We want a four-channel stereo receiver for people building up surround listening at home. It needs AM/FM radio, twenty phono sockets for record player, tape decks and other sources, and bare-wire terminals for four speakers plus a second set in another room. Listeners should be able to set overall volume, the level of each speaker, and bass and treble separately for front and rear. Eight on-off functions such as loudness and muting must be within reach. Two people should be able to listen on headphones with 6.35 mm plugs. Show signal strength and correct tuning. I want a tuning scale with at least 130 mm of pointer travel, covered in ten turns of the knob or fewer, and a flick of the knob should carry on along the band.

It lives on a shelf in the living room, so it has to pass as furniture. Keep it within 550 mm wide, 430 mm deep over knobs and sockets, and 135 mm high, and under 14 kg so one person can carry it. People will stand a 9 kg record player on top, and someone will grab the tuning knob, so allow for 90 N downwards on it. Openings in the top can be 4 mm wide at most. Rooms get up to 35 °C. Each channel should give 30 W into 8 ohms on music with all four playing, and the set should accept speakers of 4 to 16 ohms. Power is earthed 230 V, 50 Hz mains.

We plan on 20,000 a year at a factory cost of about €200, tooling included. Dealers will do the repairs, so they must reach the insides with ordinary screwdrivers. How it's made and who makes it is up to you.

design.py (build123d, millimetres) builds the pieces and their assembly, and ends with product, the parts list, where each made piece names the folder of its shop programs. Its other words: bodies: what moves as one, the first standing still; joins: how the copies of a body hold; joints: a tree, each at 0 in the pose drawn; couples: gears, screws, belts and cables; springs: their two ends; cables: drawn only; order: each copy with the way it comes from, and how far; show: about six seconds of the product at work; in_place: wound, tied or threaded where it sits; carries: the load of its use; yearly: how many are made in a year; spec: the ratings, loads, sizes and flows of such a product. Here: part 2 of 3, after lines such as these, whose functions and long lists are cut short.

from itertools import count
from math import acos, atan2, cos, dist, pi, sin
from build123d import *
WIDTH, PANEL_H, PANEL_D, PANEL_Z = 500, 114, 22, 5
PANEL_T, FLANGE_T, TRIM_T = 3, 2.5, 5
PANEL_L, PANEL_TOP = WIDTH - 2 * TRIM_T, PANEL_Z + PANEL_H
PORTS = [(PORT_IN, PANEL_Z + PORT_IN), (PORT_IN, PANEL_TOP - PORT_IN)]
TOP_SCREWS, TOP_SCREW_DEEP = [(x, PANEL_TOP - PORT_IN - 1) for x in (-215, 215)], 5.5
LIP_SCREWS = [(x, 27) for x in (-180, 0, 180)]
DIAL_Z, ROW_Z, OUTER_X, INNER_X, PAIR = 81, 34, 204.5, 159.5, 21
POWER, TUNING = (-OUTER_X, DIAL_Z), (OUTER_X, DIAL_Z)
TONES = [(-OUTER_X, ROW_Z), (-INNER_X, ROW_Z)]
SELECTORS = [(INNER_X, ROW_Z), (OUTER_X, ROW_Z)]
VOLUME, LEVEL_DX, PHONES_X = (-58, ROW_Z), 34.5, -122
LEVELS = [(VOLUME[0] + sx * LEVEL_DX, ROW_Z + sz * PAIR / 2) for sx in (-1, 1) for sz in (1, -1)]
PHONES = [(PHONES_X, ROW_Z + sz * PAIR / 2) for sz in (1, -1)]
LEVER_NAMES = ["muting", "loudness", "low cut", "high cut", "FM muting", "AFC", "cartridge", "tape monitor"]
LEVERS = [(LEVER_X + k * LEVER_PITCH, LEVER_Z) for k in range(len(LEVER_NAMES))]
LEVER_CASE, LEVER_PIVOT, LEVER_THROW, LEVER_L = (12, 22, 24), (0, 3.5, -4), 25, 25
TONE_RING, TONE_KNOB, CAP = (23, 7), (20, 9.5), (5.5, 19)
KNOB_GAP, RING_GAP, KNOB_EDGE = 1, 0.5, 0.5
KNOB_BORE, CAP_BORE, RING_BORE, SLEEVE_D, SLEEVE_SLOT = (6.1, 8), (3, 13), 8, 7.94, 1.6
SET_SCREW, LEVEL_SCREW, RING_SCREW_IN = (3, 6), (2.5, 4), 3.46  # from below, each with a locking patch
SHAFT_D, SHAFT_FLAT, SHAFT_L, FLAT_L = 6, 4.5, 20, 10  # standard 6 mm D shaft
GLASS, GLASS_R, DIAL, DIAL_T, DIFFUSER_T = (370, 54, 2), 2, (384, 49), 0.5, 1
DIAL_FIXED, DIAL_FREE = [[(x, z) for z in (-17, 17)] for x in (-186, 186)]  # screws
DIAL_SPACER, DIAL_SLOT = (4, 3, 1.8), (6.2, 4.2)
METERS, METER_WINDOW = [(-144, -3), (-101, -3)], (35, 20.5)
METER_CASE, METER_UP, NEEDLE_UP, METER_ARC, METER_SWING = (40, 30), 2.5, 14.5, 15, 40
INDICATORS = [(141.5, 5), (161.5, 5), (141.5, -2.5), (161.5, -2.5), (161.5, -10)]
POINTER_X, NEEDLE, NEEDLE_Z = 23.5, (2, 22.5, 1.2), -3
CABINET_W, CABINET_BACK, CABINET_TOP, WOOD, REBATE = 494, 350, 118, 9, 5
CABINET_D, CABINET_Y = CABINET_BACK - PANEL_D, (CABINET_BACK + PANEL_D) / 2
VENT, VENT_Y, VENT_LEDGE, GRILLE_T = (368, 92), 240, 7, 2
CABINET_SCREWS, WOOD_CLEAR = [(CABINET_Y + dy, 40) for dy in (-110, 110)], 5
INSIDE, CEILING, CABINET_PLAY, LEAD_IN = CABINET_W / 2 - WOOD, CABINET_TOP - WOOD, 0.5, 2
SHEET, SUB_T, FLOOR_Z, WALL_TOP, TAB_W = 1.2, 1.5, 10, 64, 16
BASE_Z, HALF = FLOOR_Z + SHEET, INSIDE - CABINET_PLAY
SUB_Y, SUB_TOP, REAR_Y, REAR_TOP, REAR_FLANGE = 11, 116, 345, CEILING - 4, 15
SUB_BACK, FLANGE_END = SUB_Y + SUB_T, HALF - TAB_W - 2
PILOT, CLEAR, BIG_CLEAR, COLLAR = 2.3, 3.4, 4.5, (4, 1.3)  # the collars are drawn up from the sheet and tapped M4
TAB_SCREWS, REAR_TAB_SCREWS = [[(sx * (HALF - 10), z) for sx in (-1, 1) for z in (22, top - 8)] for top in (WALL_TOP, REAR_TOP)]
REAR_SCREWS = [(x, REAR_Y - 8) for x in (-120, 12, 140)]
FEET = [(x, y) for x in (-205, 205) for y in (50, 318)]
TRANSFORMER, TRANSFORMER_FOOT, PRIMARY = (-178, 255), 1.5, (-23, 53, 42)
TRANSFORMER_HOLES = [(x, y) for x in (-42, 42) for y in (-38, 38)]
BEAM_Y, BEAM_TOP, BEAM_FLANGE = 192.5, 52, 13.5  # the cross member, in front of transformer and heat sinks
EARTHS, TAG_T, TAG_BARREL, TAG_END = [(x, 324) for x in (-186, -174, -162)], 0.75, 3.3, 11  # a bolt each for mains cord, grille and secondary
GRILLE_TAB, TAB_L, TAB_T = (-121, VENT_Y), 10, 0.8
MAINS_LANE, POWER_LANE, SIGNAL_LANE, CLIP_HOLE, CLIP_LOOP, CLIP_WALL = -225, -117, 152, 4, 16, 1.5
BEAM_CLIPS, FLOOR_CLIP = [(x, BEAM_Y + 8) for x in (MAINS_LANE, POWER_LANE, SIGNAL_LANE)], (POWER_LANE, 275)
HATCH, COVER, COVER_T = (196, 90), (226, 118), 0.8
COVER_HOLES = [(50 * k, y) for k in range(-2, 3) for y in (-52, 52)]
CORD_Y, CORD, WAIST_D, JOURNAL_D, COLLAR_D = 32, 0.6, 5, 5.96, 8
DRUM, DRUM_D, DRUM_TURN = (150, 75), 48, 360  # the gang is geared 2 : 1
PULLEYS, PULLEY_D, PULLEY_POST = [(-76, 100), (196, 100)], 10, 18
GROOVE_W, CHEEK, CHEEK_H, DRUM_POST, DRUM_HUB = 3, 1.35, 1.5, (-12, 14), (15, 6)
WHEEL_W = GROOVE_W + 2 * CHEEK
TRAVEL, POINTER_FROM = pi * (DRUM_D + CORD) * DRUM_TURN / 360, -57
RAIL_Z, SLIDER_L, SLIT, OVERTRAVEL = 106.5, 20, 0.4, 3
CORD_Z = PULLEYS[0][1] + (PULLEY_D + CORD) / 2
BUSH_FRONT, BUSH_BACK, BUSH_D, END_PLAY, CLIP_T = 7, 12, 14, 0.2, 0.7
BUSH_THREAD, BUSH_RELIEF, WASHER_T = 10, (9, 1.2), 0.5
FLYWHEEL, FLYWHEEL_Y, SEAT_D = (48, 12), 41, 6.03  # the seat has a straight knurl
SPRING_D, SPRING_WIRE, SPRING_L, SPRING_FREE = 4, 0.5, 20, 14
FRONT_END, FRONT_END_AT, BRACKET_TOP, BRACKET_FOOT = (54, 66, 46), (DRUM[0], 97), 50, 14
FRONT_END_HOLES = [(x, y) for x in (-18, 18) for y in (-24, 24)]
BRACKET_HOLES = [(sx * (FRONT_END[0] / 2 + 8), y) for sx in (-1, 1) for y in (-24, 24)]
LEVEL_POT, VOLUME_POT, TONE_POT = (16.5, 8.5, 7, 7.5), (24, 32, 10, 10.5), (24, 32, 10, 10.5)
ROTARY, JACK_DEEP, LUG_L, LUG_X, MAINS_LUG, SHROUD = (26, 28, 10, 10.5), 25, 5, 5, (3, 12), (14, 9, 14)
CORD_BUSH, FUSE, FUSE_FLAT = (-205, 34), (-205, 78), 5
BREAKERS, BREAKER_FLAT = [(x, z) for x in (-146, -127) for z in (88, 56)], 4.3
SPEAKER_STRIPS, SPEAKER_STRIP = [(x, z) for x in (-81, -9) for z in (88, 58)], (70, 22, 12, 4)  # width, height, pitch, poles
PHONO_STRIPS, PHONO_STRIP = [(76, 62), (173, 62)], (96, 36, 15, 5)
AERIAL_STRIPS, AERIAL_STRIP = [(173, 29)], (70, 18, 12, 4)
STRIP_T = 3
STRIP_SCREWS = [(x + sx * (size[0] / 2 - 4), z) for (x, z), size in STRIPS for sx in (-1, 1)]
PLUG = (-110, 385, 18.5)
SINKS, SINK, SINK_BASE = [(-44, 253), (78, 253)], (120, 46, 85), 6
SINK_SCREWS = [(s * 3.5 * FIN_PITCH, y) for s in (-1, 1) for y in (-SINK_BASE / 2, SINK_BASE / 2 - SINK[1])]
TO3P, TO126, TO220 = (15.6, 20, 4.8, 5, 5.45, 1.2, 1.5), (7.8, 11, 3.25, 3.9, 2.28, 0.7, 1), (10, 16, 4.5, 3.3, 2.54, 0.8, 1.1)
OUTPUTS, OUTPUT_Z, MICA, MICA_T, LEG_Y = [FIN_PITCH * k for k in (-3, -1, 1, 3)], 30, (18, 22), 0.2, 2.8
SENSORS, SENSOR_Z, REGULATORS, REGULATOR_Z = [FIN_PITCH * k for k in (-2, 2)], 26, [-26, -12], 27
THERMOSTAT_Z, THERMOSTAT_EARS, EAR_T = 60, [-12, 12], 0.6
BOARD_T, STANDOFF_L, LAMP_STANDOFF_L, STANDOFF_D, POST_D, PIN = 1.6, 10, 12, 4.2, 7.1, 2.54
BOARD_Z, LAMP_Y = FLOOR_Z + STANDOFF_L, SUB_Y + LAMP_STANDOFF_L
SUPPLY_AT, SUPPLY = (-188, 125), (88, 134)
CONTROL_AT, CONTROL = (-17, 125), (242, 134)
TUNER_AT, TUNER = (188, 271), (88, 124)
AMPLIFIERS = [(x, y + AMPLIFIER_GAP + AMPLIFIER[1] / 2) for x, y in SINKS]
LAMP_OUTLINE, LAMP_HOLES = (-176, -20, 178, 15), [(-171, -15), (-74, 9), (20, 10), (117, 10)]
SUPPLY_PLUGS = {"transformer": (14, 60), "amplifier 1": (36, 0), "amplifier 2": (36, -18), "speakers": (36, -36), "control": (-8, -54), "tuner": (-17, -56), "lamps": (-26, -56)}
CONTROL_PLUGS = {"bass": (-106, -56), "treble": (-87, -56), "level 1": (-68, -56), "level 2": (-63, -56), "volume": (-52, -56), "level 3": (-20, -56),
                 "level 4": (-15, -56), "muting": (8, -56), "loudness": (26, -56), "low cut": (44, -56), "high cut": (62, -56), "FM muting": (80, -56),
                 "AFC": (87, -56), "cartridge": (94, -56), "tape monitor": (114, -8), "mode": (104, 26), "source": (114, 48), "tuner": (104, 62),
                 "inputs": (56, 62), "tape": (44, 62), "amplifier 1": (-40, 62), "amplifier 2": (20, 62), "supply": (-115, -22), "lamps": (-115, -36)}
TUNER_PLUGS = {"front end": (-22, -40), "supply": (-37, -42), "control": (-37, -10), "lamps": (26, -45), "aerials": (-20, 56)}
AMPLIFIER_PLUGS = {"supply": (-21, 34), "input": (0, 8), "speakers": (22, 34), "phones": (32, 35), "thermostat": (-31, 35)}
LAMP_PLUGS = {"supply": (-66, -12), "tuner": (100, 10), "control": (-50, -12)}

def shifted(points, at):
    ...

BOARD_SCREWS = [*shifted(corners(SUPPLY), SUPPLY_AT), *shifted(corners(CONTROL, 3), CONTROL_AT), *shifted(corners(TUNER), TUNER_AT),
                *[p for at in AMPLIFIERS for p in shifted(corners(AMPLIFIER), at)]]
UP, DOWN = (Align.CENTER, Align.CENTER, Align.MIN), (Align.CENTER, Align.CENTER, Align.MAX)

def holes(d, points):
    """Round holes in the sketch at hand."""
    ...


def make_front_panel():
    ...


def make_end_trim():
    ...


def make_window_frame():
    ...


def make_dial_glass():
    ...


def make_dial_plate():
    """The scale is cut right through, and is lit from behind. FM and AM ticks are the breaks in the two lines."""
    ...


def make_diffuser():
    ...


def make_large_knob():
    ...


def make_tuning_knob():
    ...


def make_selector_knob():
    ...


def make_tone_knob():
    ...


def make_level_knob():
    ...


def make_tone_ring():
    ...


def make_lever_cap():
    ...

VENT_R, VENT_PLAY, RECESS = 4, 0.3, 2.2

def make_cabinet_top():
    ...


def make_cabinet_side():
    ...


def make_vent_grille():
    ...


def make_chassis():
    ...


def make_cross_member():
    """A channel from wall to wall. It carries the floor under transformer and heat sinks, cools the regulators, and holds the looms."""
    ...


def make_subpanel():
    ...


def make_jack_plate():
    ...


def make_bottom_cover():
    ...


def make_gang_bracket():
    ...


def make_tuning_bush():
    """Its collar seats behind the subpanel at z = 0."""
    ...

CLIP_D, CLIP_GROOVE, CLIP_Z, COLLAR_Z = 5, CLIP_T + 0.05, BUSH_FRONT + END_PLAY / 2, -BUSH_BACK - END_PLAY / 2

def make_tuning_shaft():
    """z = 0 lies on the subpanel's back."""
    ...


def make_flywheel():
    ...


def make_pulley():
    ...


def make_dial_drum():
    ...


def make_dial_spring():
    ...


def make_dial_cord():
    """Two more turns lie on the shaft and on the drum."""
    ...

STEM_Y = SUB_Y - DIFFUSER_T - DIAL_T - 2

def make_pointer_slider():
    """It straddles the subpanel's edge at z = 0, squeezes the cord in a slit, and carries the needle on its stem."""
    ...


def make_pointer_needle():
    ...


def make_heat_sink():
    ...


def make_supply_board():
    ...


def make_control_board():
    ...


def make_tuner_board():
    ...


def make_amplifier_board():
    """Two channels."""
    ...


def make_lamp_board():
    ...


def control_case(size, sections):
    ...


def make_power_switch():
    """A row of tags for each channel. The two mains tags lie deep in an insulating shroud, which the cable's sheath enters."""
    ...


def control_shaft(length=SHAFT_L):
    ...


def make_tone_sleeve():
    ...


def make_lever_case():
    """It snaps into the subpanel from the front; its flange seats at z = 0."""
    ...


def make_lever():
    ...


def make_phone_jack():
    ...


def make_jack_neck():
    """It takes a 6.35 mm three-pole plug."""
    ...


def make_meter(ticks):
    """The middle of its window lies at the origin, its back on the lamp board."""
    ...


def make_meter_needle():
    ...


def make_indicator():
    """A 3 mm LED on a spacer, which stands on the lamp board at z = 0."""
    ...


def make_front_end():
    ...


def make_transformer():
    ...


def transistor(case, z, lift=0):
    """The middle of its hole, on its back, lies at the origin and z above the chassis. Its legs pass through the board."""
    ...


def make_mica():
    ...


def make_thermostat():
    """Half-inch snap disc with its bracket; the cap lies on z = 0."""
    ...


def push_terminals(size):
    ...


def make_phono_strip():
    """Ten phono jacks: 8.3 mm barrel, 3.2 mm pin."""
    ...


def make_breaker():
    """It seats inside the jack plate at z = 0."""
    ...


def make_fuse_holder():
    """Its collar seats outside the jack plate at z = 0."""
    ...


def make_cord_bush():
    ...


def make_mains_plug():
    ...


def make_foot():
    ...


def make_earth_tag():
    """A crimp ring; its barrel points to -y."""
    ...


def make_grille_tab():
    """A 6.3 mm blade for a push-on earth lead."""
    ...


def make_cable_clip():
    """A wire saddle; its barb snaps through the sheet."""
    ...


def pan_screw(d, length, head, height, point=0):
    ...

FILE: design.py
def make_trim_screw():
    with BuildPart() as screw:
        Cone(1.5, 3.36, 1.86, align=DOWN)
        Cylinder(1.5, 12, align=DOWN)
        with BuildSketch():
            RegularPolygon(1, 6, major_radius=False)
        extrude(amount=-1.5, mode=Mode.SUBTRACT)
    return screw.part

def make_shoulder_screw():
    with BuildPart() as screw:
        Cylinder(2, 8, align=DOWN)
        Cylinder(2.5, 6, align=UP)
        with Locations((0, 0, 6)):
            Cylinder(4.5, 4, align=UP)
    return screw.part


def tube(d, bore, length):
    with BuildPart() as part:
        Cylinder(d / 2, length, align=UP)
        Hole(bore / 2)
    return part.part


def nut(d, flats, height=2):
    with BuildPart() as part:
        with BuildSketch():
            RegularPolygon(flats / 2, 6, major_radius=False, rotation=30)
            holes(d, [(0, 0)])
        extrude(amount=height)
    return part.part


def set_screw(d, length, point=0):
    with BuildPart() as screw:
        Cylinder(d / 2, length, align=DOWN)
        if point:
            chamfer(screw.edges().group_by(Axis.Z)[0], point)
        Hole(d / 4, d / 2)
    return screw.part


def make_e_clip():
    with BuildPart() as clip:
        add(tube(11, CLIP_D, CLIP_T))
        with Locations((0, -5)):
            Box(4.1, 10, 2 * CLIP_T, mode=Mode.SUBTRACT)
    return clip.part


# ---- Places

def front(at, y):
    """At (x, z), with the piece's z toward the user."""
    return Location((at[0], y, at[1]), (90, 0, 0))


def rear(at, y):
    return Location((at[0], y, at[1]), (90, 180, 0))


def above(at, z):
    return Location((*at, z))


def below(at, z):
    return Location((*at, z), (180, 0, 0))


def beside(side, x, at):
    """At (y, z), with the piece's z toward the left (-1) or the right (1)."""
    return Location(Plane((side * x, *at), (0, 1, 0), (side, 0, 0)))


def on_flat(screw, at, y):
    """A set screw that bears on a shaft's flat from below."""
    return below((at[0], y), at[1] + SHAFT_D / 2 - SHAFT_FLAT - screw[1]) * set_screw(*screw)


TONE_Y = -KNOB_GAP - TONE_RING[1] - RING_GAP
BUSHES = [POWER, VOLUME, TUNING, *SELECTORS, *TONES, *PHONES]
PIVOTS = [front(at, SUB_Y) * Location(LEVER_PIVOT) for at in LEVERS]
OUTPUT_PLACES, SENSOR_PLACES, THERMOSTATS, EAR_PLACES = [[rear((x + dx, BASE_Z + z), y) for x, y in SINKS for dx in row] for row, z in (
    (OUTPUTS, OUTPUT_Z), (SENSORS, SENSOR_Z), ([0], THERMOSTAT_Z), (THERMOSTAT_EARS, THERMOSTAT_Z))]
REGULATOR_PLACES = [front((SUPPLY_AT[0] + x, BASE_Z + REGULATOR_Z), BEAM_Y) for x in REGULATORS]
COLLARS = [*[below(at, FLOOR_Z) for at in FEET], *[beside(s, HALF, at) for s in (-1, 1) for at in CABINET_SCREWS]]
ON_DIAL = (0, DIAL_Z)
NEEDLE_PIVOTS = shifted(METERS, (0, DIAL_Z + NEEDLE_UP))
DRUM_PLACE = rear(DRUM, CORD_Y - WHEEL_W / 2)
SPRING_PLACE = DRUM_PLACE * Location((DRUM_POST[0] + 1.3, DRUM_POST[1], CHEEK + SPRING_D / 2 + 0.1), (0, 90, 0))

if __name__ == "__main__":
    sheet_screw, long_screw = pan_screw(2.9, 6.5, 5.5, 2.4, 2.3), pan_screw(2.9, 9.5, 5.5, 2.4, 2.3)
    m3x6, m3x10, m3x8, m4x8 = pan_screw(3, 6, 5.6, 2.4), pan_screw(3, 10, 5.6, 2.4), pan_screw(3, 8, 5.6, 2.4), pan_screw(4, 8, 8, 3.1)
    shaft, panel_nut, m4_nut = control_shaft(), nut(10, 12), nut(4, 7, 3.2)
    output, amplifier_board, heat_sink, lock_washer = transistor(TO3P, OUTPUT_Z, MICA_T), make_amplifier_board(), make_heat_sink(), tube(8, 4.3, WASHER_T)

    def each(piece, place, points, level):
        return [place(at, level) * piece for at in points]

    assembly = Compound(children=[
        make_chassis(),  # Chassis-1
        make_cross_member(),  # Cross member-1
        Location((0, SUB_Y, 0)) * make_subpanel(),  # Subpanel-1
        Location((0, REAR_Y, 0)) * make_jack_plate(),  # Jack plate-1
        above(CONTROL_AT, FLOOR_Z - COVER_T) * make_bottom_cover(),  # Bottom cover-1
        make_front_panel(),  # Front panel-1
        *[beside(s, PANEL_L / 2, (PANEL_D / 2, PANEL_Z + PANEL_H / 2)) * make_end_trim() for s in (-1, 1)],  # End trim
        *[beside(s, WIDTH / 2, at) * make_trim_screw() for s in (-1, 1) for at in PORTS],  # Trim screw
        front(ON_DIAL, 0) * make_window_frame(),  # Window frame-1
        front(ON_DIAL, PANEL_T + GLASS[2]) * make_dial_glass(),  # Dial glass-1
        front(ON_DIAL, SUB_Y) * make_diffuser(),  # Diffuser-1
        front(ON_DIAL, SUB_Y - DIFFUSER_T) * make_dial_plate(),  # Dial plate-1
        *each(tube(*DIAL_SPACER), front, shifted(DIAL_FREE, ON_DIAL), SUB_Y),  # Dial spacer
        *[front(at, SUB_Y - t) * sheet_screw for row, t in ((DIAL_FIXED, DIFFUSER_T + DIAL_T), (DIAL_FREE, DIAL_SPACER[2])) for at in shifted(row, ON_DIAL)],  # Dial screw
        above((0, CABINET_Y), CEILING) * make_cabinet_top(),  # Cabinet top-1

        *[Location((s * CABINET_W / 2, CABINET_Y, FLOOR_Z), (90, -90 * s, 0)) * make_cabinet_side() for s in (-1, 1)],  # Cabinet side
        above((0, VENT_Y), CABINET_TOP - RECESS) * make_vent_grille(),  # Vent grille-1
        above(GRILLE_TAB, CABINET_TOP - RECESS) * make_grille_tab(),  # Grille tab-1
        *[beside(s, CABINET_W / 2, at) * pan_screw(4, 14, 8, 3.1) for s in (-1, 1) for at in CABINET_SCREWS],  # Cabinet screw
        *each(make_foot(), above, FEET, 0),  # Foot

        *each(m4x8, below, FEET, FLOOR_Z - 2.8),  # Foot screw
        *each(sheet_screw, front, TAB_SCREWS, SUB_Y),  # Subpanel screw
        *each(sheet_screw, rear, TOP_SCREWS, SUB_BACK),  # Panel screw
        *each(long_screw, below, LIP_SCREWS, FLOOR_Z - FLANGE_T),  # Lip screw
        *each(sheet_screw, rear, REAR_TAB_SCREWS, REAR_Y + SHEET),  # Jack plate screw
        *each(sheet_screw, below, REAR_SCREWS, FLOOR_Z),  # Flange screw
        *each(sheet_screw, below, shifted(COVER_HOLES, CONTROL_AT), FLOOR_Z - COVER_T),  # Cover screw

        *each(make_large_knob(), front, [POWER, VOLUME], -KNOB_GAP),  # Large knob
        front(TUNING, -KNOB_GAP) * make_tuning_knob(),  # Tuning knob-1
        *each(make_selector_knob(), front, SELECTORS, -KNOB_GAP),  # Selector knob
        *each(make_level_knob(), front, LEVELS, -KNOB_GAP),  # Level knob
        *each(make_tone_ring(), front, TONES, -KNOB_GAP),  # Tone ring
        *[below((x, -KNOB_GAP - TONE_RING[1] / 2), z - RING_SCREW_IN - SET_SCREW[1]) * set_screw(*SET_SCREW, 1.125) for x, z in TONES],  # Ring screw
        *each(make_tone_knob(), front, TONES, TONE_Y),  # Tone knob
        *[on_flat(SET_SCREW, at, (TONE_Y if at in TONES else -KNOB_GAP) - KNOB_BORE[1] / 2) for at in (POWER, TUNING, VOLUME, *SELECTORS, *TONES)],  # Knob screw
        *[on_flat(LEVEL_SCREW, at, -KNOB_GAP - KNOB_BORE[1] / 2) for at in LEVELS],  # Level screw
        *[at * Location((0, 0, LEVER_L + 1 - CAP_BORE[1])) * make_lever_cap() for at in PIVOTS],  # Lever cap

        front(POWER, SUB_BACK) * make_power_switch(),  # Power switch-1
        front(POWER, SUB_BACK) * shaft,  # Power shaft-1
        *each(control_case(ROTARY, 5), front, SELECTORS, SUB_BACK),  # Rotary switch
        *each(shaft, front, SELECTORS, SUB_BACK),  # Switch shaft
        front(VOLUME, SUB_BACK) * control_case(VOLUME_POT, 5),  # Volume control-1
        front(VOLUME, SUB_BACK) * shaft,  # Volume shaft-1
        *each(control_case(LEVEL_POT, 1), front, LEVELS, SUB_BACK),  # Level control
        *each(shaft, front, LEVELS, SUB_BACK),  # Level shaft
        *each(control_case(TONE_POT, 5), front, TONES, SUB_BACK),  # Tone control
        *each(make_tone_sleeve(), front, TONES, SUB_BACK),  # Tone sleeve
        *each(control_shaft(SHAFT_L + TONE_RING[1] + RING_GAP), front, TONES, SUB_BACK),  # Tone shaft
        *each(make_lever_case(), front, LEVERS, SUB_Y),  # Lever switch
        *[at * make_lever() for at in PIVOTS],  # Lever
        *each(make_phone_jack(), front, PHONES, SUB_BACK),  # Phone jack
        *each(make_jack_neck(), front, PHONES, SUB_BACK),  # Jack neck
        *each(tube(14, 10.2, WASHER_T), front, BUSHES, SUB_Y),  # Control washer
        *each(panel_nut, front, BUSHES, SUB_Y - WASHER_T),  # Control nut
        *each(nut(7, 10), front, LEVELS, SUB_Y),  # Level nut

        front(TUNING, SUB_BACK) * make_tuning_bush(),  # Tuning bush-1
        front(TUNING, SUB_BACK) * make_tuning_shaft(),  # Tuning shaft-1
        front(TUNING, SUB_BACK - CLIP_Z) * make_e_clip(),  # E-clip-1
        rear(TUNING, FLYWHEEL_Y) * make_flywheel(),  # Flywheel-1
        *each(tube(POST_D, 4, PULLEY_POST), rear, PULLEYS, SUB_Y),  # Pulley post
        *each(make_pulley(), rear, PULLEYS, CORD_Y - WHEEL_W / 2),  # Pulley
        *each(make_shoulder_screw(), rear, PULLEYS, SUB_Y + PULLEY_POST),  # Pulley screw
        DRUM_PLACE * make_dial_drum(),  # Dial drum-1
        on_flat(SET_SCREW, DRUM, CORD_Y + (WHEEL_W + DRUM_HUB[1]) / 2),  # Drum screw-1
        SPRING_PLACE * make_dial_spring(),  # Dial spring-1
        front(DRUM, CORD_Y) * make_dial_cord(),  # Dial cord-1
        Location((POINTER_X, 0, RAIL_Z)) * make_pointer_slider(),  # Pointer slider-1
        front((POINTER_X, DIAL_Z + NEEDLE_Z), STEM_Y) * make_pointer_needle(),  # Pointer needle-1
        above(FRONT_END_AT, BASE_Z) * make_gang_bracket(),  # Gang bracket-1
        *each(sheet_screw, above, shifted(BRACKET_HOLES, FRONT_END_AT), BASE_Z + SHEET),  # Bracket screw
        above(FRONT_END_AT, BRACKET_TOP) * make_front_end(),  # Front end-1
        front(DRUM, FRONT_END_AT[1] - FRONT_END[1] / 2 + 10) * control_shaft(44),  # Gang shaft-1
        *each(m3x6, below, shifted(FRONT_END_HOLES, FRONT_END_AT), BRACKET_TOP - SHEET),  # Gang screw

        front(ON_DIAL, LAMP_Y + BOARD_T) * make_lamp_board(),  # Lamp board-1
        *each(tube(STANDOFF_D, 3, LAMP_STANDOFF_L), rear, shifted(LAMP_HOLES, ON_DIAL), SUB_Y),  # Lamp standoff
        *each(m3x6, rear, shifted(LAMP_HOLES, ON_DIAL), LAMP_Y + BOARD_T),  # Lamp board screw
        *each(make_meter(5), front, shifted(METERS[:1], ON_DIAL), SUB_Y),  # Signal meter
        front(NEEDLE_PIVOTS[0], SUB_Y) * Rotation(0, 0, -METER_SWING) * make_meter_needle(),  # Signal needle-1
        *each(make_meter(3), front, shifted(METERS[1:], ON_DIAL), SUB_Y),  # Meter
        front(NEEDLE_PIVOTS[1], SUB_Y) * make_meter_needle(),  # Meter needle-1
        *each(make_indicator(), front, shifted(INDICATORS, ON_DIAL), LAMP_Y),  # Indicator LED
        above(SUPPLY_AT, BOARD_Z) * make_supply_board(),  # Supply board-1
        above(CONTROL_AT, BOARD_Z) * make_control_board(),  # Control board-1
        above(TUNER_AT, BOARD_Z) * make_tuner_board(),  # Tuner board-1
        *each(amplifier_board, above, AMPLIFIERS, BOARD_Z),  # Amplifier board
        *each(tube(STANDOFF_D, 3, STANDOFF_L), above, BOARD_SCREWS, FLOOR_Z),  # Standoff
        *each(m3x6, above, BOARD_SCREWS, BOARD_Z + BOARD_T),  # Board screw
        *each(heat_sink, above, SINKS, BASE_Z),  # Heat sink
        *each(m3x8, below, [p for at in SINKS for p in shifted(SINK_SCREWS, at)], FLOOR_Z),  # Sink screw
        *[at * make_mica() for at in OUTPUT_PLACES],  # Mica
        *[at * Location((0, 0, MICA_T)) * output for at in OUTPUT_PLACES[0::2]],  # NPN output
        *[at * Location((0, 0, MICA_T)) * output for at in OUTPUT_PLACES[1::2]],  # PNP output
        *[at * Location((0, 0, MICA_T + TO3P[2])) * m3x10 for at in OUTPUT_PLACES],  # Transistor screw
        *[at * transistor(TO126, SENSOR_Z) for at in SENSOR_PLACES],  # Bias transistor
        *[at * Location((0, 0, TO126[2])) * m3x8 for at in SENSOR_PLACES],  # Bias screw
        *[at * make_thermostat() for at in THERMOSTATS],  # Thermostat
        *[at * Location((0, 0, EAR_T)) * m3x6 for at in EAR_PLACES],  # Thermostat screw
        *[at * transistor(TO220, REGULATOR_Z) for at in REGULATOR_PLACES],  # Regulator
        *[at * Location((0, 0, TO220[2])) * long_screw for at in REGULATOR_PLACES],  # Regulator screw
        above(TRANSFORMER, BASE_Z) * make_transformer(),  # Transformer-1
        *each(m4x8, below, shifted(TRANSFORMER_HOLES, TRANSFORMER) + EARTHS, FLOOR_Z),  # Bolt
        *each(lock_washer, above, shifted(TRANSFORMER_HOLES, TRANSFORMER), BASE_Z + TRANSFORMER_FOOT) + each(lock_washer, above, EARTHS, BASE_Z + TAG_T),  # Lock washer
        *each(m4_nut, above, shifted(TRANSFORMER_HOLES, TRANSFORMER), BASE_Z + TRANSFORMER_FOOT + WASHER_T),  # Transformer nut
        *each(make_earth_tag(), above, EARTHS, BASE_Z),  # Earth tag
        *each(m4_nut, above, EARTHS, BASE_Z + TAG_T + WASHER_T),  # Earth nut
        *each(make_cable_clip(), above, BEAM_CLIPS, BEAM_TOP) + each(make_cable_clip(), above, [FLOOR_CLIP], BASE_Z),  # Cable clip

        *each(push_terminals(SPEAKER_STRIP), rear, SPEAKER_STRIPS, REAR_Y + SHEET),  # Speaker terminals
        *each(make_phono_strip(), rear, PHONO_STRIPS, REAR_Y + SHEET),  # Phono jacks
        *each(push_terminals(AERIAL_STRIP), rear, AERIAL_STRIPS, REAR_Y + SHEET),  # Aerial terminals
        *each(long_screw, rear, STRIP_SCREWS, REAR_Y + SHEET + STRIP_T),  # Strip screw
        *each(make_breaker(), rear, BREAKERS, REAR_Y),  # Speaker breaker
        *each(panel_nut, rear, BREAKERS, REAR_Y + SHEET),  # Breaker nut
        rear(FUSE, REAR_Y + SHEET) * make_fuse_holder(),  # Fuse holder-1
        front(FUSE, REAR_Y) * nut(12, 14),  # Fuse nut-1
        rear(CORD_BUSH, REAR_Y + SHEET) * make_cord_bush(),  # Cord bush-1
        Location(PLUG, (0, -90, 90)) * make_mains_plug(),  # Mains plug-1
    ])


# ---- Wiring. An end is a point, with the way in which the wire leaves it.

def pad(at, plugs, name, pin=0, pitch=PIN):
    x, y = plugs[name]
    return (at[0] + x, at[1] + y - pin * pitch, BOARD_Z + BOARD_T), (0, 0, 1)


def lamp_pad(name, pin=0, pitch=PIN):
    x, z = LAMP_PLUGS[name]
    return (x, LAMP_Y + BOARD_T, DIAL_Z + z - pin * pitch), (0, 1, 0)


def lug(at, depth, dx, dz=0):
    return (at[0] + dx, SUB_BACK + depth + LUG_L, at[1] + dz), (0, 1, 0)


def tag(at, dx, dz=0, depth=0):
    return (at[0] + dx, REAR_Y - depth - LUG_L, at[1] + dz), (0, -1, 0)


def secondary(k):
    return (TRANSFORMER[0] + 12 * k, TRANSFORMER[1] - 48 - LUG_L, BASE_Z + 60), (0, -1, 0)


def primary(k):
    return (TRANSFORMER[0] + PRIMARY[0] + 7 - LUG_L, TRANSFORMER[1] + PRIMARY[1], BASE_Z + PRIMARY[2] + 4 * k), (-1, 0, 0)


def core(dx, dz):
    """Where a core leaves the mains cord's sheath."""
    return (CORD_BUSH[0] + dx, REAR_Y - 8, CORD_BUSH[1] + dz), (0, -1, 0)


def gang_tag(k):
    return (DRUM[0] + k * LUG_X, FRONT_END_AT[1] + FRONT_END[1] / 2 + LUG_L, BRACKET_TOP + 15), (0, 1, 0)


def wire(colour, start, end, *via, d=1.6):
    points = [start[0], *via, end[0]]
    ways = [start[1], *[tuple((Vector(b) - Vector(a)).normalized()) for a, b in zip(points, points[2:])], tuple(-Vector(end[1]))]
    return {"d": d, "finish": f"{colour} plastic", "through": [["chassis", p, way] for p, way in zip(points, ways)]}


def lane(x):
    """Forward past the heat sinks and clear of them, at the next free place in the clips."""
    row, column = divmod(next(LAID[x]), 6)
    dx, up = 2.4 * (column - 2.5), LOOP_Z + 2.4 * (row - 2)
    low = [(FLOOR_CLIP[1] + 15, BASE_Z + 3), (FLOOR_CLIP[1], BASE_Z), (FLOOR_CLIP[1] - 15, BASE_Z + 3)] if x == POWER_LANE else [(265, BEAM_TOP)]
    return [(x + dx, y, z + up) for y, z in [*low, *[(BEAM_CLIPS[0][1] + dy, BEAM_TOP) for dy in (18, 0, -15)]]]


def sheathed(dz):
    """The two-core cable to the power switch: along the left wall, through its clip, and into the shroud."""
    z = BEAM_TOP + LOOP_Z + dz
    return [(-222, 312, z), (-231, 290, z), (-231, 255, z), (-231, 222, z), (MAINS_LANE - 3, BEAM_CLIPS[0][1], z), (-215, 130, z + 14),
            *[(POWER[0], SUB_BACK + ROTARY[1] + SHROUD[2] + dy, POWER[1] + MAINS_LUG[1] + dz) for dy in (16, -3)]]


def earth_tag(k):
    return (EARTHS[k][0], EARTHS[k][1] - TAG_END + 1, BASE_Z + TAG_BARREL / 2), (0, -1, 0)


POWER_PIN, LOOP_Z, LAID = 3.96, CLIP_WALL + CLIP_LOOP / 2, {POWER_LANE: count(), SIGNAL_LANE: count()}

SPRING_END = (SPRING_PLACE * Location((0, 0, SPRING_L))).position
MAINS_CORD = [["chassis", (PLUG[0] - 60, *PLUG[1:]), (-1, 0, 0)], ["chassis", (CORD_BUSH[0], REAR_Y + 8, CORD_BUSH[1]), (0, -1, 0)], ["chassis", *core(0, 0)]]

WIRES = [
    {"d": CORD, "finish": "white cord", "through": [["drum", SPRING_END, (-1, 0, 0)], ["drum", SPRING_END - (10.6, 0, 0), (-1, 0, 0)]]},
    {"d": CORD, "finish": "white cord", "through": [["drum", SPRING_END - (10.6, 0, 0), (3, 0, -1)], ["drum", SPRING_PLACE.position + (1.3, 0, -1.5), (1, 0, 0)]]},
    {"d": CORD, "finish": "white cord", "through": [["pointer", (POINTER_X, CORD_Y, CORD_Z), (1, 0, 0)], ["chassis", (PULLEYS[1][0], CORD_Y, CORD_Z), (1, 0, 0)],
                                                    ["tuning", (TUNING[0] + (WAIST_D + CORD) / 2, CORD_Y, TUNING[1]), (0, 0, -1)]]},
    {"d": 6.8, "finish": "black rubber", "through": MAINS_CORD},
    # Live goes through fuse and power switch to the primary; neutral returns; earth has its own bolt
    wire("brown", core(-1.3, -0.8), tag(FUSE, 0, -3.5, 21), (FUSE[0] - 8, 318, 55), d=2.2),
    wire("brown", tag(FUSE, 0, 3.5, 21), lug(POWER, ROTARY[1], -MAINS_LUG[0], MAINS_LUG[1]), *sheathed(1.2), d=2.2),
    wire("brown", primary(1), lug(POWER, ROTARY[1], *MAINS_LUG), *sheathed(-1.2), d=2.2),
    wire("black", (sheathed(0)[0], (-1, -1, 0)), (sheathed(0)[-1], (0, 1, 0)), *sheathed(0)[1:-1], d=6),
    wire("blue", core(0, 1.5), primary(-1), (-218, 318, 42), d=2.2),
    {"d": 2.2, "finish": "green-yellow plastic", "through": [*MAINS_CORD, ["chassis", (-195, 308, 20), (1, -1, -1)], ["chassis", earth_tag(0)[0], (0, 1, 0)]]},
    wire("green-yellow", earth_tag(1), ((GRILLE_TAB[0] + (TAB_L - TAB_T) / 2, VENT_Y, CABINET_TOP - RECESS - TAB_L + 2), (0, 0, -1)), (-172, 308, 30), (-165, 308, 84),
         (-165, 290, 100), (-195, 255, 100), (-150, 225, 100), d=2.2),  # slack enough to plug it on with the cabinet lifted
    # The secondary's centre tap is bonded to the chassis
    wire("green", earth_tag(2), pad(SUPPLY_AT, SUPPLY_PLUGS, "speakers", 2, POWER_PIN), (-140, 305, 18), *lane(POWER_LANE), d=2.2),
    *[wire(colour, secondary(k - 1), pad(SUPPLY_AT, SUPPLY_PLUGS, "transformer", k, POWER_PIN), d=2.2) for k, colour in enumerate(("orange", "black", "orange"))],
    *[wire(colour, pad(SUPPLY_AT, SUPPLY_PLUGS, "control", k), pad(CONTROL_AT, CONTROL_PLUGS, "supply", k), (-165, 66 - 2 * k, 45)) for k, colour in enumerate(("red", "black", "violet"))],
]
for k, colour in enumerate(("red", "black")):  # 12 V
    WIRES += [wire(colour, pad(TUNER_AT, TUNER_PLUGS, "supply", k), pad(SUPPLY_AT, SUPPLY_PLUGS, "tuner", k), *lane(SIGNAL_LANE)[1:], (100, 150, 55 + 2 * k), (-150, 62, 50 + 2 * k)),
              wire(colour, pad(SUPPLY_AT, SUPPLY_PLUGS, "lamps", k, POWER_PIN), lamp_pad("supply", k, POWER_PIN), (-120, 60, 62 + 2 * k))]
for n, at in enumerate(AMPLIFIERS):
    name = f"amplifier {n + 1}"
    WIRES += [wire(colour, pad(at, AMPLIFIER_PLUGS, "supply", k, POWER_PIN), pad(SUPPLY_AT, SUPPLY_PLUGS, name, k, POWER_PIN), (-98, 308, 44 + 2.4 * k), *lane(POWER_LANE), d=2.2)
              for k, colour in enumerate(("red", "black", "violet"))]
    WIRES += [wire("grey", pad(at, AMPLIFIER_PLUGS, "input"), pad(CONTROL_AT, CONTROL_PLUGS, name), (135, 295, 55), *lane(SIGNAL_LANE), (100, 175, 55), d=3)]
    for k in (0, 1):  # each channel goes through its breaker and the speaker switch; the terminals return to the supply
        breaker, strip_at, z = BREAKERS[2 * n + k], SPEAKER_STRIPS[2 * n + k], 50 + 3.5 * (2 * n + k)
        row, pole = 3.5 * (2 * n + k - 1.5), SPEAKER_STRIP[2]
        WIRES += [wire("white", pad(at, AMPLIFIER_PLUGS, "speakers", k, POWER_PIN), tag(breaker, 0, 7, 22), (-60, 312, z), (-112, 308, z + 6), d=2.2),
                  wire("white", tag(breaker, 0, -7, 22), lug(POWER, ROTARY[1], 0, row), *lane(POWER_LANE), (-150, 110, z + 16), d=2.2),
                  *[wire("yellow", tag(strip_at, (s / 2 - 1) * pole), lug(POWER, ROTARY[1], s * LUG_X, row), (-105, 315 + 1.2 * s, z), *lane(POWER_LANE), (2 * s - 140, 110, z + 16), d=2.2)
                    for s in (-1, 1)],  # main and remote speaker
                  wire("black", tag(strip_at, pole / 2), tag(strip_at, 1.5 * pole), d=2.2),
                  wire("black", tag(strip_at, pole / 2), pad(SUPPLY_AT, SUPPLY_PLUGS, "speakers", k, POWER_PIN), (-105, 320, z), *lane(POWER_LANE), d=2.2),
                  wire("orange", ((at[0] + 12 * k - 6, SINKS[n][1] + 20, BASE_Z + THERMOSTAT_Z), (0, 1, 0)), pad(at, AMPLIFIER_PLUGS, "thermostat", k))]
    WIRES += [wire(colour, pad(at, AMPLIFIER_PLUGS, "phones", k), lug(PHONES[n], JACK_DEEP, s * LUG_X), (-98, 302, 44 + 2 * k), *lane(POWER_LANE), (-115, 80, 50))
              for k, (colour, s) in enumerate((("white", -1), ("red", 1), ("black", 0)))]
for k in (0, 1):  # two looms to each control and each group of sockets
    side = 2 * k - 1
    for name, at, depth in (("bass", TONES[0], TONE_POT[1]), ("treble", TONES[1], TONE_POT[1]), ("volume", VOLUME, VOLUME_POT[1]),
                            *[(f"level {n + 1}", at, LEVEL_POT[1]) for n, at in enumerate(LEVELS)]):
        WIRES += [wire("grey", lug(at, depth, side * LUG_X), pad(CONTROL_AT, CONTROL_PLUGS, name, k), (at[0] + side * LUG_X, 56, 40))]
    WIRES += [wire("grey", lug(at, LEVER_CASE[2] - SUB_T, side * 3), pad(CONTROL_AT, CONTROL_PLUGS, name, k)) for name, at in zip(LEVER_NAMES[:7], LEVERS)]
    for name, at, depth, dx in (("tape monitor", LEVERS[7], LEVER_CASE[2] - SUB_T, 3), ("mode", SELECTORS[0], ROTARY[1], LUG_X), ("source", SELECTORS[1], ROTARY[1], LUG_X)):
        x = at[0] + side * dx
        WIRES += [wire("grey", lug(at, depth, side * dx), pad(CONTROL_AT, CONTROL_PLUGS, name, k), (x, 80, 36), (x, 130, 36), (115, 145, 42), d=3)]
    WIRES += [wire("grey", tag(at, 0, side * 7.5), pad(CONTROL_AT, CONTROL_PLUGS, name, k), *lane(SIGNAL_LANE), (100, 175, 58), d=3) for name, at in zip(("tape", "inputs"), PHONO_STRIPS)]
    WIRES += [wire("white", tag(AERIAL_STRIPS[0], side * 6), gang_tag(3 + k), (170 + 3 * k, 320, 50), *lane(SIGNAL_LANE)),  # FM
              wire("white", tag(AERIAL_STRIPS[0], side * 18), pad(TUNER_AT, TUNER_PLUGS, "aerials", k + 2), (173 + side * 14, 330, 42)),  # AM, and the earth post
              wire("grey", pad(TUNER_AT, TUNER_PLUGS, "front end", k), gang_tag(k - 1), *lane(SIGNAL_LANE)[1:], d=3)]
WIRES += [wire("grey", pad(TUNER_AT, TUNER_PLUGS, "control"), pad(CONTROL_AT, CONTROL_PLUGS, "tuner"), *lane(SIGNAL_LANE)[1:], d=3),
          wire("grey", pad(TUNER_AT, TUNER_PLUGS, "lamps"), lamp_pad("tuner"), *lane(SIGNAL_LANE)[1:], (108, 140, 85), (100, 50, 89), d=3),
          wire("grey", pad(CONTROL_AT, CONTROL_PLUGS, "lamps"), lamp_pad("control"), (-100, 75, 60), d=3)]


# ---- Product

def made(folder, material, finish, **more):
    return {"folder": folder, "material": material, "finish": finish, **more}


def unit(name, material, finish, grams, **more):
    return {"bought": name, "material": material, "finish": finish, "grams": grams, **more}


def thread(d, pitch, start, end, male=True):
    return {"male": male, "d": d, "pitch": pitch, "from": start, "to": end}


def fine(d, z0, z1, male=True):
    return [thread(d, 0.75, (0, 0, z0), (0, 0, z1), male)]


def copies(name, last, first=1):
    return [f"{name}-{k}" for k in range(first, last + 1)]


def put(names, way, travel=30):
    return {"put": [names] if isinstance(names, str) else names, "from": way, "travel": travel}


def hinge(name, at, y, turn=None, axis=(0, 1, 0), **more):
    return {"name": name, "type": "hinge", "on": "chassis", "moves": name, "at": (at[0], y, at[1]), "axis": axis, **({"range": turn} if turn else {}), **more}


FORE, AFT, TOP, UNDER = (0, -1, 0), (0, 1, 0), (0, 0, 1), (0, 0, -1)
STEEL, TURNED, SECTION = "galvanised steel DX51D", "aluminium 6061-T6", "aluminium 6063-T6"
POWER_SWITCH = "rotary mains and speaker switch, 5 positions, 250 V 5 A, shrouded mains tags, D shaft 20, M10"
ROTARY_SWITCH = "rotary switch, 5 positions, 5 poles, D shaft 20, M10"
VOLUME_CONTROL = "four-gang potentiometer 24 mm, 250k linear with loudness taps, D shaft 20, M10"
LEVEL_CONTROL = "rotary potentiometer 16 mm, 250k linear, D shaft 20, M7"
TONE_CONTROL = "concentric four-section potentiometer 24 mm, 100k linear, M10"
LEVER_SWITCH = "snap-in lever switch, 4 poles, on-on, 30 V 0.3 A"
JACK = "audio jack socket 6.35 mm, stereo, long neck, M10"
METER = "moving-coil tuning meter 100-0-100 uA, centre zero, 40 x 30, with lamp"
SIGNAL_METER = "moving-coil signal meter 200 uA, end zero, 40 x 30, with lamp"
GANG = "FM front end 88-108 MHz with AM tuning gang, geared 2:1, 12 V"

# Each knob's joint: place, range, shaft, what holds the setting, knob, set screw. The power switch is off at -30
KNOBS = {"power": (POWER, (-30, 90), "Power shaft-1", "Power switch-1", "Large knob-1", "Knob screw-1"),
         "tuning": (TUNING, None, "Tuning shaft-1", None, "Tuning knob-1", "Knob screw-2"),
         "volume": (VOLUME, (-150, 150), "Volume shaft-1", "Volume control-1", "Large knob-2", "Knob screw-3"),
         **{name: (SELECTORS[k - 1], (-60, 60), f"Switch shaft-{k}", f"Rotary switch-{k}", f"Selector knob-{k}", f"Knob screw-{k + 3}") for k, name in enumerate(("mode", "source"), 1)},
         **{f"level {k}": (at, (-150, 150), f"Level shaft-{k}", f"Level control-{k}", f"Level knob-{k}", f"Level screw-{k}") for k, at in enumerate(LEVELS, 1)},
         **{f"front {name}": (TONES[k - 1], (-150, 150), f"Tone shaft-{k}", f"Tone control-{k}", f"Tone knob-{k}", f"Knob screw-{k + 5}") for k, name in enumerate(("bass", "treble"), 1)}}
FEED = pi * (WAIST_D + CORD) / 360  # mm of cord for a degree of the tuning knob
POINTER_RANGE = [POINTER_FROM - POINTER_X, POINTER_FROM + TRAVEL - POINTER_X]
DRUM_RANGE = [x * DRUM_TURN / TRAVEL for x in POINTER_RANGE]

product = {
    "name": "Four-channel stereo receiver",
    "yearly": 20000,
    "pieces": {
        "Chassis": made("chassis", STEEL, "zinc steel",
                        threads=[thread(COLLAR[0], 0.7, at.position, (at * Location((0, 0, -SHEET - COLLAR[1]))).position, False) for at in COLLARS]),
        "Cross member": made("cross_member", STEEL, "zinc steel"),
        "Subpanel": made("subpanel", STEEL, "zinc steel"),
        "Jack plate": made("jack_plate", STEEL, "zinc steel"),
        "Bottom cover": made("bottom_cover", STEEL, "zinc steel"),
        "Gang bracket": made("gang_bracket", STEEL, "zinc steel"),
        "Front panel": made("front_panel", SECTION, "aluminium", threads=[thread(3, 0.5, (s * PANEL_L / 2, *at), (s * (PANEL_L / 2 - 10), *at), False) for s in (-1, 1) for at in PORTS]),
        "End trim": made("end_trim", SECTION, "#2e2e32 anodised"),
        "Window frame": made("window_frame", "ABS", "chrome"),
        "Dial glass": made("dial_glass", "acrylic", "clear"),
        "Dial plate": made("dial_plate", "aluminium 5052-H32", "black paint"),
        "Diffuser": made("diffuser", "PC", "opal white plastic"),
        "Cabinet top": made("cabinet_top", "plywood", "walnut"),
        "Cabinet side": made("cabinet_side", "plywood", "walnut"),
        "Vent grille": made("vent_grille", "steel DC01", "black paint"),
        "Large knob": made("large_knob", TURNED, "polished aluminium"),
        "Tuning knob": made("tuning_knob", TURNED, "polished aluminium"),
        "Selector knob": made("selector_knob", TURNED, "polished aluminium"),
        "Level knob": made("level_knob", TURNED, "polished aluminium"),
        "Tone knob": made("tone_knob", TURNED, "polished aluminium"),
        "Tone ring": made("tone_ring", TURNED, "polished aluminium"),
        "Lever cap": made("lever_cap", TURNED, "polished aluminium"),
        "Tuning bush": made("tuning_bush", "brass C360", "brass", threads=fine(10, 0, BUSH_FRONT)),
        "Tuning shaft": made("tuning_shaft", "free-cutting steel 11SMnPb30", "nickel"),
        "Flywheel": made("flywheel", "zinc", "zinc"),
        "Pulley": made("pulley", "acetal (POM)", "white plastic"),
        "Dial drum": made("dial_drum", "zinc", "zinc"),
        "Dial spring": made("dial_spring", "spring steel", "steel"),
        "Pointer slider": made("pointer_slider", "ABS", "black plastic"),
        "Pointer needle": made("pointer_needle", "ABS", "white plastic"),
        "Heat sink": made("heat_sink", SECTION, "#1c1c1e anodised"),
        **{f"{name} board": made(f"{name.lower()}_board", "FR4", "green plastic") for name in ("Supply", "Control", "Tuner", "Amplifier", "Lamp")},
        "Power switch": unit(POWER_SWITCH, "zinc steel", "zinc steel", 45, threads=fine(10, 0, 7)),
        "Power shaft": unit(POWER_SWITCH, "aluminium", "aluminium", 2),
        "Rotary switch": unit(ROTARY_SWITCH, "zinc steel", "zinc steel", 35, threads=fine(10, 0, 7)),
        "Switch shaft": unit(ROTARY_SWITCH, "aluminium", "aluminium", 2),
        "Volume control": unit(VOLUME_CONTROL, "zinc steel", "zinc steel", 45, threads=fine(10, 0, 7)),
        "Volume shaft": unit(VOLUME_CONTROL, "aluminium", "aluminium", 2),
        "Level control": unit(LEVEL_CONTROL, "zinc steel", "zinc steel", 6.5, threads=fine(7, 0, 7)),
        "Level shaft": unit(LEVEL_CONTROL, "aluminium", "aluminium", 1.6),
        "Tone control": unit(TONE_CONTROL, "zinc steel", "zinc steel", 45, threads=fine(10, 0, 7)),
        "Tone sleeve": unit(TONE_CONTROL, "brass", "brass", 3),
        "Tone shaft": unit(TONE_CONTROL, "aluminium", "aluminium", 2),
        "Lever switch": unit(LEVER_SWITCH, "PA6", "black plastic", 10),
        "Lever": unit(LEVER_SWITCH, "steel", "blackened steel", 1.5),
        "Phone jack": unit(JACK, "PA6", "black plastic", 5),
        "Jack neck": unit(JACK, "brass", "nickel", 4, threads=fine(10, 0, 6)),
        "Meter": unit(METER, "PS", "white plastic", 18),
        "Meter needle": unit(METER, "aluminium", "black paint", 0.02),
        "Signal meter": unit(SIGNAL_METER, "PS", "white plastic", 18),
        "Signal needle": unit(SIGNAL_METER, "aluminium", "black paint", 0.02),
        "Indicator LED": unit("LED 3 mm, warm white, on a spacer", "epoxy", "white plastic", 0.4),
        "Front end": unit(GANG, "zinc steel", "zinc steel", 220, threads=[thread(3, 0.5, (*at, 0), (*at, 8), False) for at in FRONT_END_HOLES]),
        "Gang shaft": unit(GANG, "brass", "brass", 8),
        "Dial cord": unit("braided dial cord 0.6 mm with eyelet", "nylon cord", "white cord", 0.4),
        "Transformer": unit("mains transformer EI 96, 230 V to 2 x 24 V, 200 VA, with thermal fuse and terminal cover", "steel", "black paint", 4000),
        "NPN output": unit("power transistor 2SD1047, NPN, TO-3P", "epoxy", "black plastic", 5),
        "PNP output": unit("power transistor 2SB817, PNP, TO-3P", "epoxy", "black plastic", 5),
        "Bias transistor": unit("transistor BD139, NPN, insulated TO-126, greased", "epoxy", "black plastic", 0.7),
        "Regulator": unit("voltage regulator L7812CP, insulated TO-220, greased", "epoxy", "black plastic", 2),
        "Thermostat": unit("bimetal disc thermostat, 100 C, opens when hot, 10 A", "phenolic", "black plastic", 6),
        "Mica": unit("mica insulator TO-3P, 18 x 22, greased", "mica", "grey plastic", 0.2),
        "Speaker terminals": unit("push terminal strip for speakers, 4 poles, 5 A", "ABS", "black plastic", 18),
        "Aerial terminals": unit("push terminal strip for aerials, 4 poles", "ABS", "black plastic", 14),
        "Phono jacks": unit("phono socket strip, 10 jacks", "brass", "nickel", 35),
        "Speaker breaker": unit("thermal circuit breaker 3.15 A, push to reset, M10 with a flat", "bakelite", "black plastic", 14, threads=fine(10, 0, 7)),
        "Fuse holder": unit("panel fuse holder 5 x 20, M12 with a flat, with fuse T 2 A 250 V", "bakelite", "black plastic", 7, threads=fine(12, -8, 0)),
        "Cord bush": unit("snap-in strain relief bush and cord clamp for a 6.8 mm cord", "PA6", "black plastic", 1.3),
        "Mains plug": unit("earthed mains plug CEE 7/7, 10 A, moulded on a cord 3 x 0.75 mm2", "PVC", "black plastic", 140),
        "Earth tag": unit("crimp ring terminal M4, bare, 0.5-1.5 mm2", "copper", "tinned", 0.56),
        "Foot": unit("screw-on instrument foot, rubber, 20 x 10", "rubber", "black rubber", 3.4),
        **{name: unit(f"bush nut M{d} x 0.75, {flats} across flats", "brass", "nickel", 1, threads=fine(d, 0, 2, False))
           for name, d, flats in (("Control nut", 10, 12), ("Breaker nut", 10, 12), ("Level nut", 7, 10), ("Fuse nut", 12, 14))},
        "Control washer": unit("bush washer 10.2 x 14 x 0.5", "steel", "nickel", 0.3),
        "Lock washer": unit("toothed lock washer DIN 6798 A for M4", "spring steel", "zinc steel", 0.15),
        "Grille tab": unit("weld tab 6.3 x 0.8 for a push-on earth lead", "steel DC01", "nickel", 0.7),
        "Cable clip": unit("snap-in wire saddle, cable clip 16 x 16, for a 4 mm hole", "PA6", "white plastic", 0.7),
        "Dial spacer": unit("spacer ring 3 x 4 x 1.8", "brass", "nickel", 0.08),
        "Ring screw": unit("set screw with cone point, M3 x 6", "steel", "blackened steel", 0.25, threads=[thread(3, 0.5, (0, 0, 0), (0, 0, -4.8))]),
        "Pulley screw": unit("shoulder screw 5 x 6, M4, 12.9", "alloy steel 12.9", "blackened steel", 3.4, threads=[thread(4, 0.7, (0, 0, -2), (0, 0, -8))]),
        "Cabinet screw": {"bought": "ISO7045 M4x14", "finish": "blackened steel"},
        **{name: {"bought": size} for size, names in {
            "TAPPING 2.9x6.5": ["Dial screw", "Subpanel screw", "Panel screw", "Jack plate screw", "Flange screw", "Cover screw", "Bracket screw"],
            "TAPPING 2.9x9.5": ["Lip screw", "Strip screw", "Regulator screw"],
            "ISO7045 M3x6": ["Board screw", "Lamp board screw", "Gang screw", "Thermostat screw"], "ISO7045 M3x8": ["Sink screw", "Bias screw"], "ISO7045 M3x10": ["Transistor screw"],
            "ISO7045 M4x8": ["Bolt", "Foot screw"], "ISO4032 M4": ["Transformer nut", "Earth nut"], "ISO10642 M3x12": ["Trim screw"],
            "ISO4026 M3x6": ["Knob screw", "Drum screw"], "ISO4026 M2.5x4": ["Level screw"],
            "STANDOFF M3x10": ["Standoff"], "STANDOFF M3x12": ["Lamp standoff"], "STANDOFF M4x18": ["Pulley post"], "DIN6799 5": ["E-clip"]}.items() for name in names},
    },
    "bodies": {
        "chassis": ["Chassis-1"],
        **{name: [shaft, knob, screw] + (["Flywheel-1", "E-clip-1"] if name == "tuning" else []) for name, (_, _, shaft, _, knob, screw) in KNOBS.items()},
        **{f"rear {name}": [f"Tone sleeve-{k}", f"Tone ring-{k}", f"Ring screw-{k}"] for k, name in enumerate(("bass", "treble"), 1)},
        **{name: [f"Lever-{k}", f"Lever cap-{k}"] for k, name in enumerate(LEVER_NAMES, 1)},
        "drum": ["Dial drum-1", "Drum screw-1", "Gang shaft-1", "Dial spring-1"],
        "pointer": ["Pointer slider-1", "Pointer needle-1"],
        **{f"pulley {k}": [f"Pulley-{k}"] for k in (1, 2)},
        "signal meter": ["Signal needle-1"], "tuning meter": ["Meter needle-1"],
    },
    "joins": [
        *[[f"Lever cap-{k}", f"Lever-{k}", "glue"] for k in range(1, 9)],
        *[[name, "Subpanel-1", "snap"] for name in copies("Lever switch", 8)],
        *[[name, "Chassis-1", "press"] for name in copies("Standoff", len(BOARD_SCREWS))],  # standoffs and posts clinch themselves into the sheet
        *[[name, "Subpanel-1", "press"] for name in copies("Lamp standoff", 4) + copies("Pulley post", 2)],
        *[[name, "Lamp board-1", "solder"] for name in ("Signal meter-1", "Meter-1", *copies("Indicator LED", 5))],
        *[[name, "Supply board-1", "solder"] for name in copies("Regulator", 2)],
        *[[f"{kind}-{k}", f"Amplifier board-{(k + 1) // 2}", "solder"] for kind in ("NPN output", "PNP output", "Bias transistor") for k in range(1, 5)],
        *[[name, "Cabinet top-1", "glue"] for name in ("Cabinet side-1", "Cabinet side-2", "Vent grille-1")],
        *[[name, "Front panel-1", "glue"] for name in ("Window frame-1", "Dial glass-1")],  # an elastic glue, as both grow more than the panel
        *[[name, "Cross member-1", "snap"] for name in copies("Cable clip", 3)], ["Cable clip-4", "Chassis-1", "snap"],
        ["Cross member-1", "Chassis-1", "weld"],  # spot welds along its foot, 40 apart
        ["Pointer needle-1", "Pointer slider-1", "glue"], ["Flywheel-1", "Tuning shaft-1", "press"], ["Cord bush-1", "Jack plate-1", "snap"],
        ["Grille tab-1", "Vent grille-1", "weld"],  # a projection weld
    ],

    "joints": [
        *[hinge(name, at, 0, turn, holds_by=[shaft, case]) for name, (at, turn, shaft, case, *_) in KNOBS.items() if case],
        *[hinge(f"rear {name}", TONES[k - 1], 0, (-150, 150), holds_by=[f"Tone sleeve-{k}", f"Tone control-{k}"]) for k, name in enumerate(("bass", "treble"), 1)],
        *[hinge(name, (at.position.X, at.position.Z), at.position.Y, (0, LEVER_THROW), (1, 0, 0), holds_by=[f"Lever-{k}", f"Lever switch-{k}"])
          for k, (name, at) in enumerate(zip(LEVER_NAMES, PIVOTS), 1)],
        hinge("tuning", TUNING, CORD_Y, [x / FEED for x in POINTER_RANGE], holds_by=["Tuning shaft-1", "Dial cord-1"]),  # beyond this the cord slips
        hinge("drum", DRUM, CORD_Y, DRUM_RANGE, holds_by=["Gang shaft-1", "Front end-1"]),  # the stops inside the gang end the pointer's travel
        *[hinge(f"pulley {k}", at, CORD_Y) for k, at in enumerate(PULLEYS, 1)],
        {"name": "pointer", "type": "slide", "on": "chassis", "moves": "pointer", "at": (POINTER_X, SUB_Y, RAIL_Z), "axis": (1, 0, 0), "range": POINTER_RANGE},
        hinge("signal meter", NEEDLE_PIVOTS[0], SUB_Y, (0, 2 * METER_SWING), FORE, holds_by="load"),
        hinge("tuning meter", NEEDLE_PIVOTS[1], SUB_Y, (-METER_SWING, METER_SWING), FORE, holds_by="load"),
    ],
    "couples": [{"follows": name, "drive": "tuning", "between": [piece, "Tuning shaft-1"], "belt": "Dial cord-1"}
                for name, piece in (("drum", "Dial drum-1"), ("pulley 1", "Pulley-1"), ("pulley 2", "Pulley-2"))]
               + [{"follows": "pointer", "drive": "tuning", "ratio": FEED, "cable": True}],  # the slider rides on Dial cord-1
    "springs": [{"copy": "Dial spring-1", "from": ["drum", SPRING_PLACE.position], "to": ["drum", SPRING_END]}],  # this end pulls the cord, and turns with the drum
    "cables": WIRES,
    "order": [
        {"put": ["Chassis-1"]}, put("Cross member-1", TOP, 100),
        put(copies("Standoff", len(BOARD_SCREWS)), UNDER),
        put(copies("Foot", 4), UNDER), put(copies("Foot screw", 4), UNDER),
        put("Transformer-1", TOP, 100), put(copies("Bolt", 4), UNDER), put(copies("Lock washer", 4), TOP, 100), put(copies("Transformer nut", 4), TOP, 100),
        {"group": "gang", "steps": [{"put": ["Front end-1", "Gang shaft-1"]}, put("Gang bracket-1", UNDER), put(copies("Gang screw", 4), UNDER, 50),
                                    put("Dial drum-1", FORE), put("Drum screw-1", UNDER, 10)]},
        put("@gang", TOP, 100), put(copies("Bracket screw", 4), TOP, 100),
        *[step for n in (1, 2) for step in (
            {"group": f"amplifier {n}", "steps": [
                {"put": [f"Heat sink-{n}"]}, put(copies("Mica", 4 * n, 4 * n - 3), AFT),
                put(copies("NPN output", 2 * n, 2 * n - 1) + copies("PNP output", 2 * n, 2 * n - 1), AFT),
                put([*copies("Bias transistor", 2 * n, 2 * n - 1), f"Thermostat-{n}"], AFT),
                put(copies("Transistor screw", 4 * n, 4 * n - 3) + copies("Bias screw", 2 * n, 2 * n - 1) + copies("Thermostat screw", 2 * n, 2 * n - 1), AFT),
                put(f"Amplifier board-{n}", UNDER)]},
            put(f"@amplifier {n}", TOP, 100))],
        put(copies("Sink screw", 8), UNDER),
        {"group": "supply", "steps": [{"put": ["Supply board-1"]}, put(copies("Regulator", 2), TOP)]}, put("@supply", TOP, 100), put(copies("Regulator screw", 2), FORE),
        put(["Control board-1", "Tuner board-1"], TOP, 100), put(copies("Board screw", len(BOARD_SCREWS)), TOP, 100),
        put(copies("Cable clip", 4), TOP, 100),
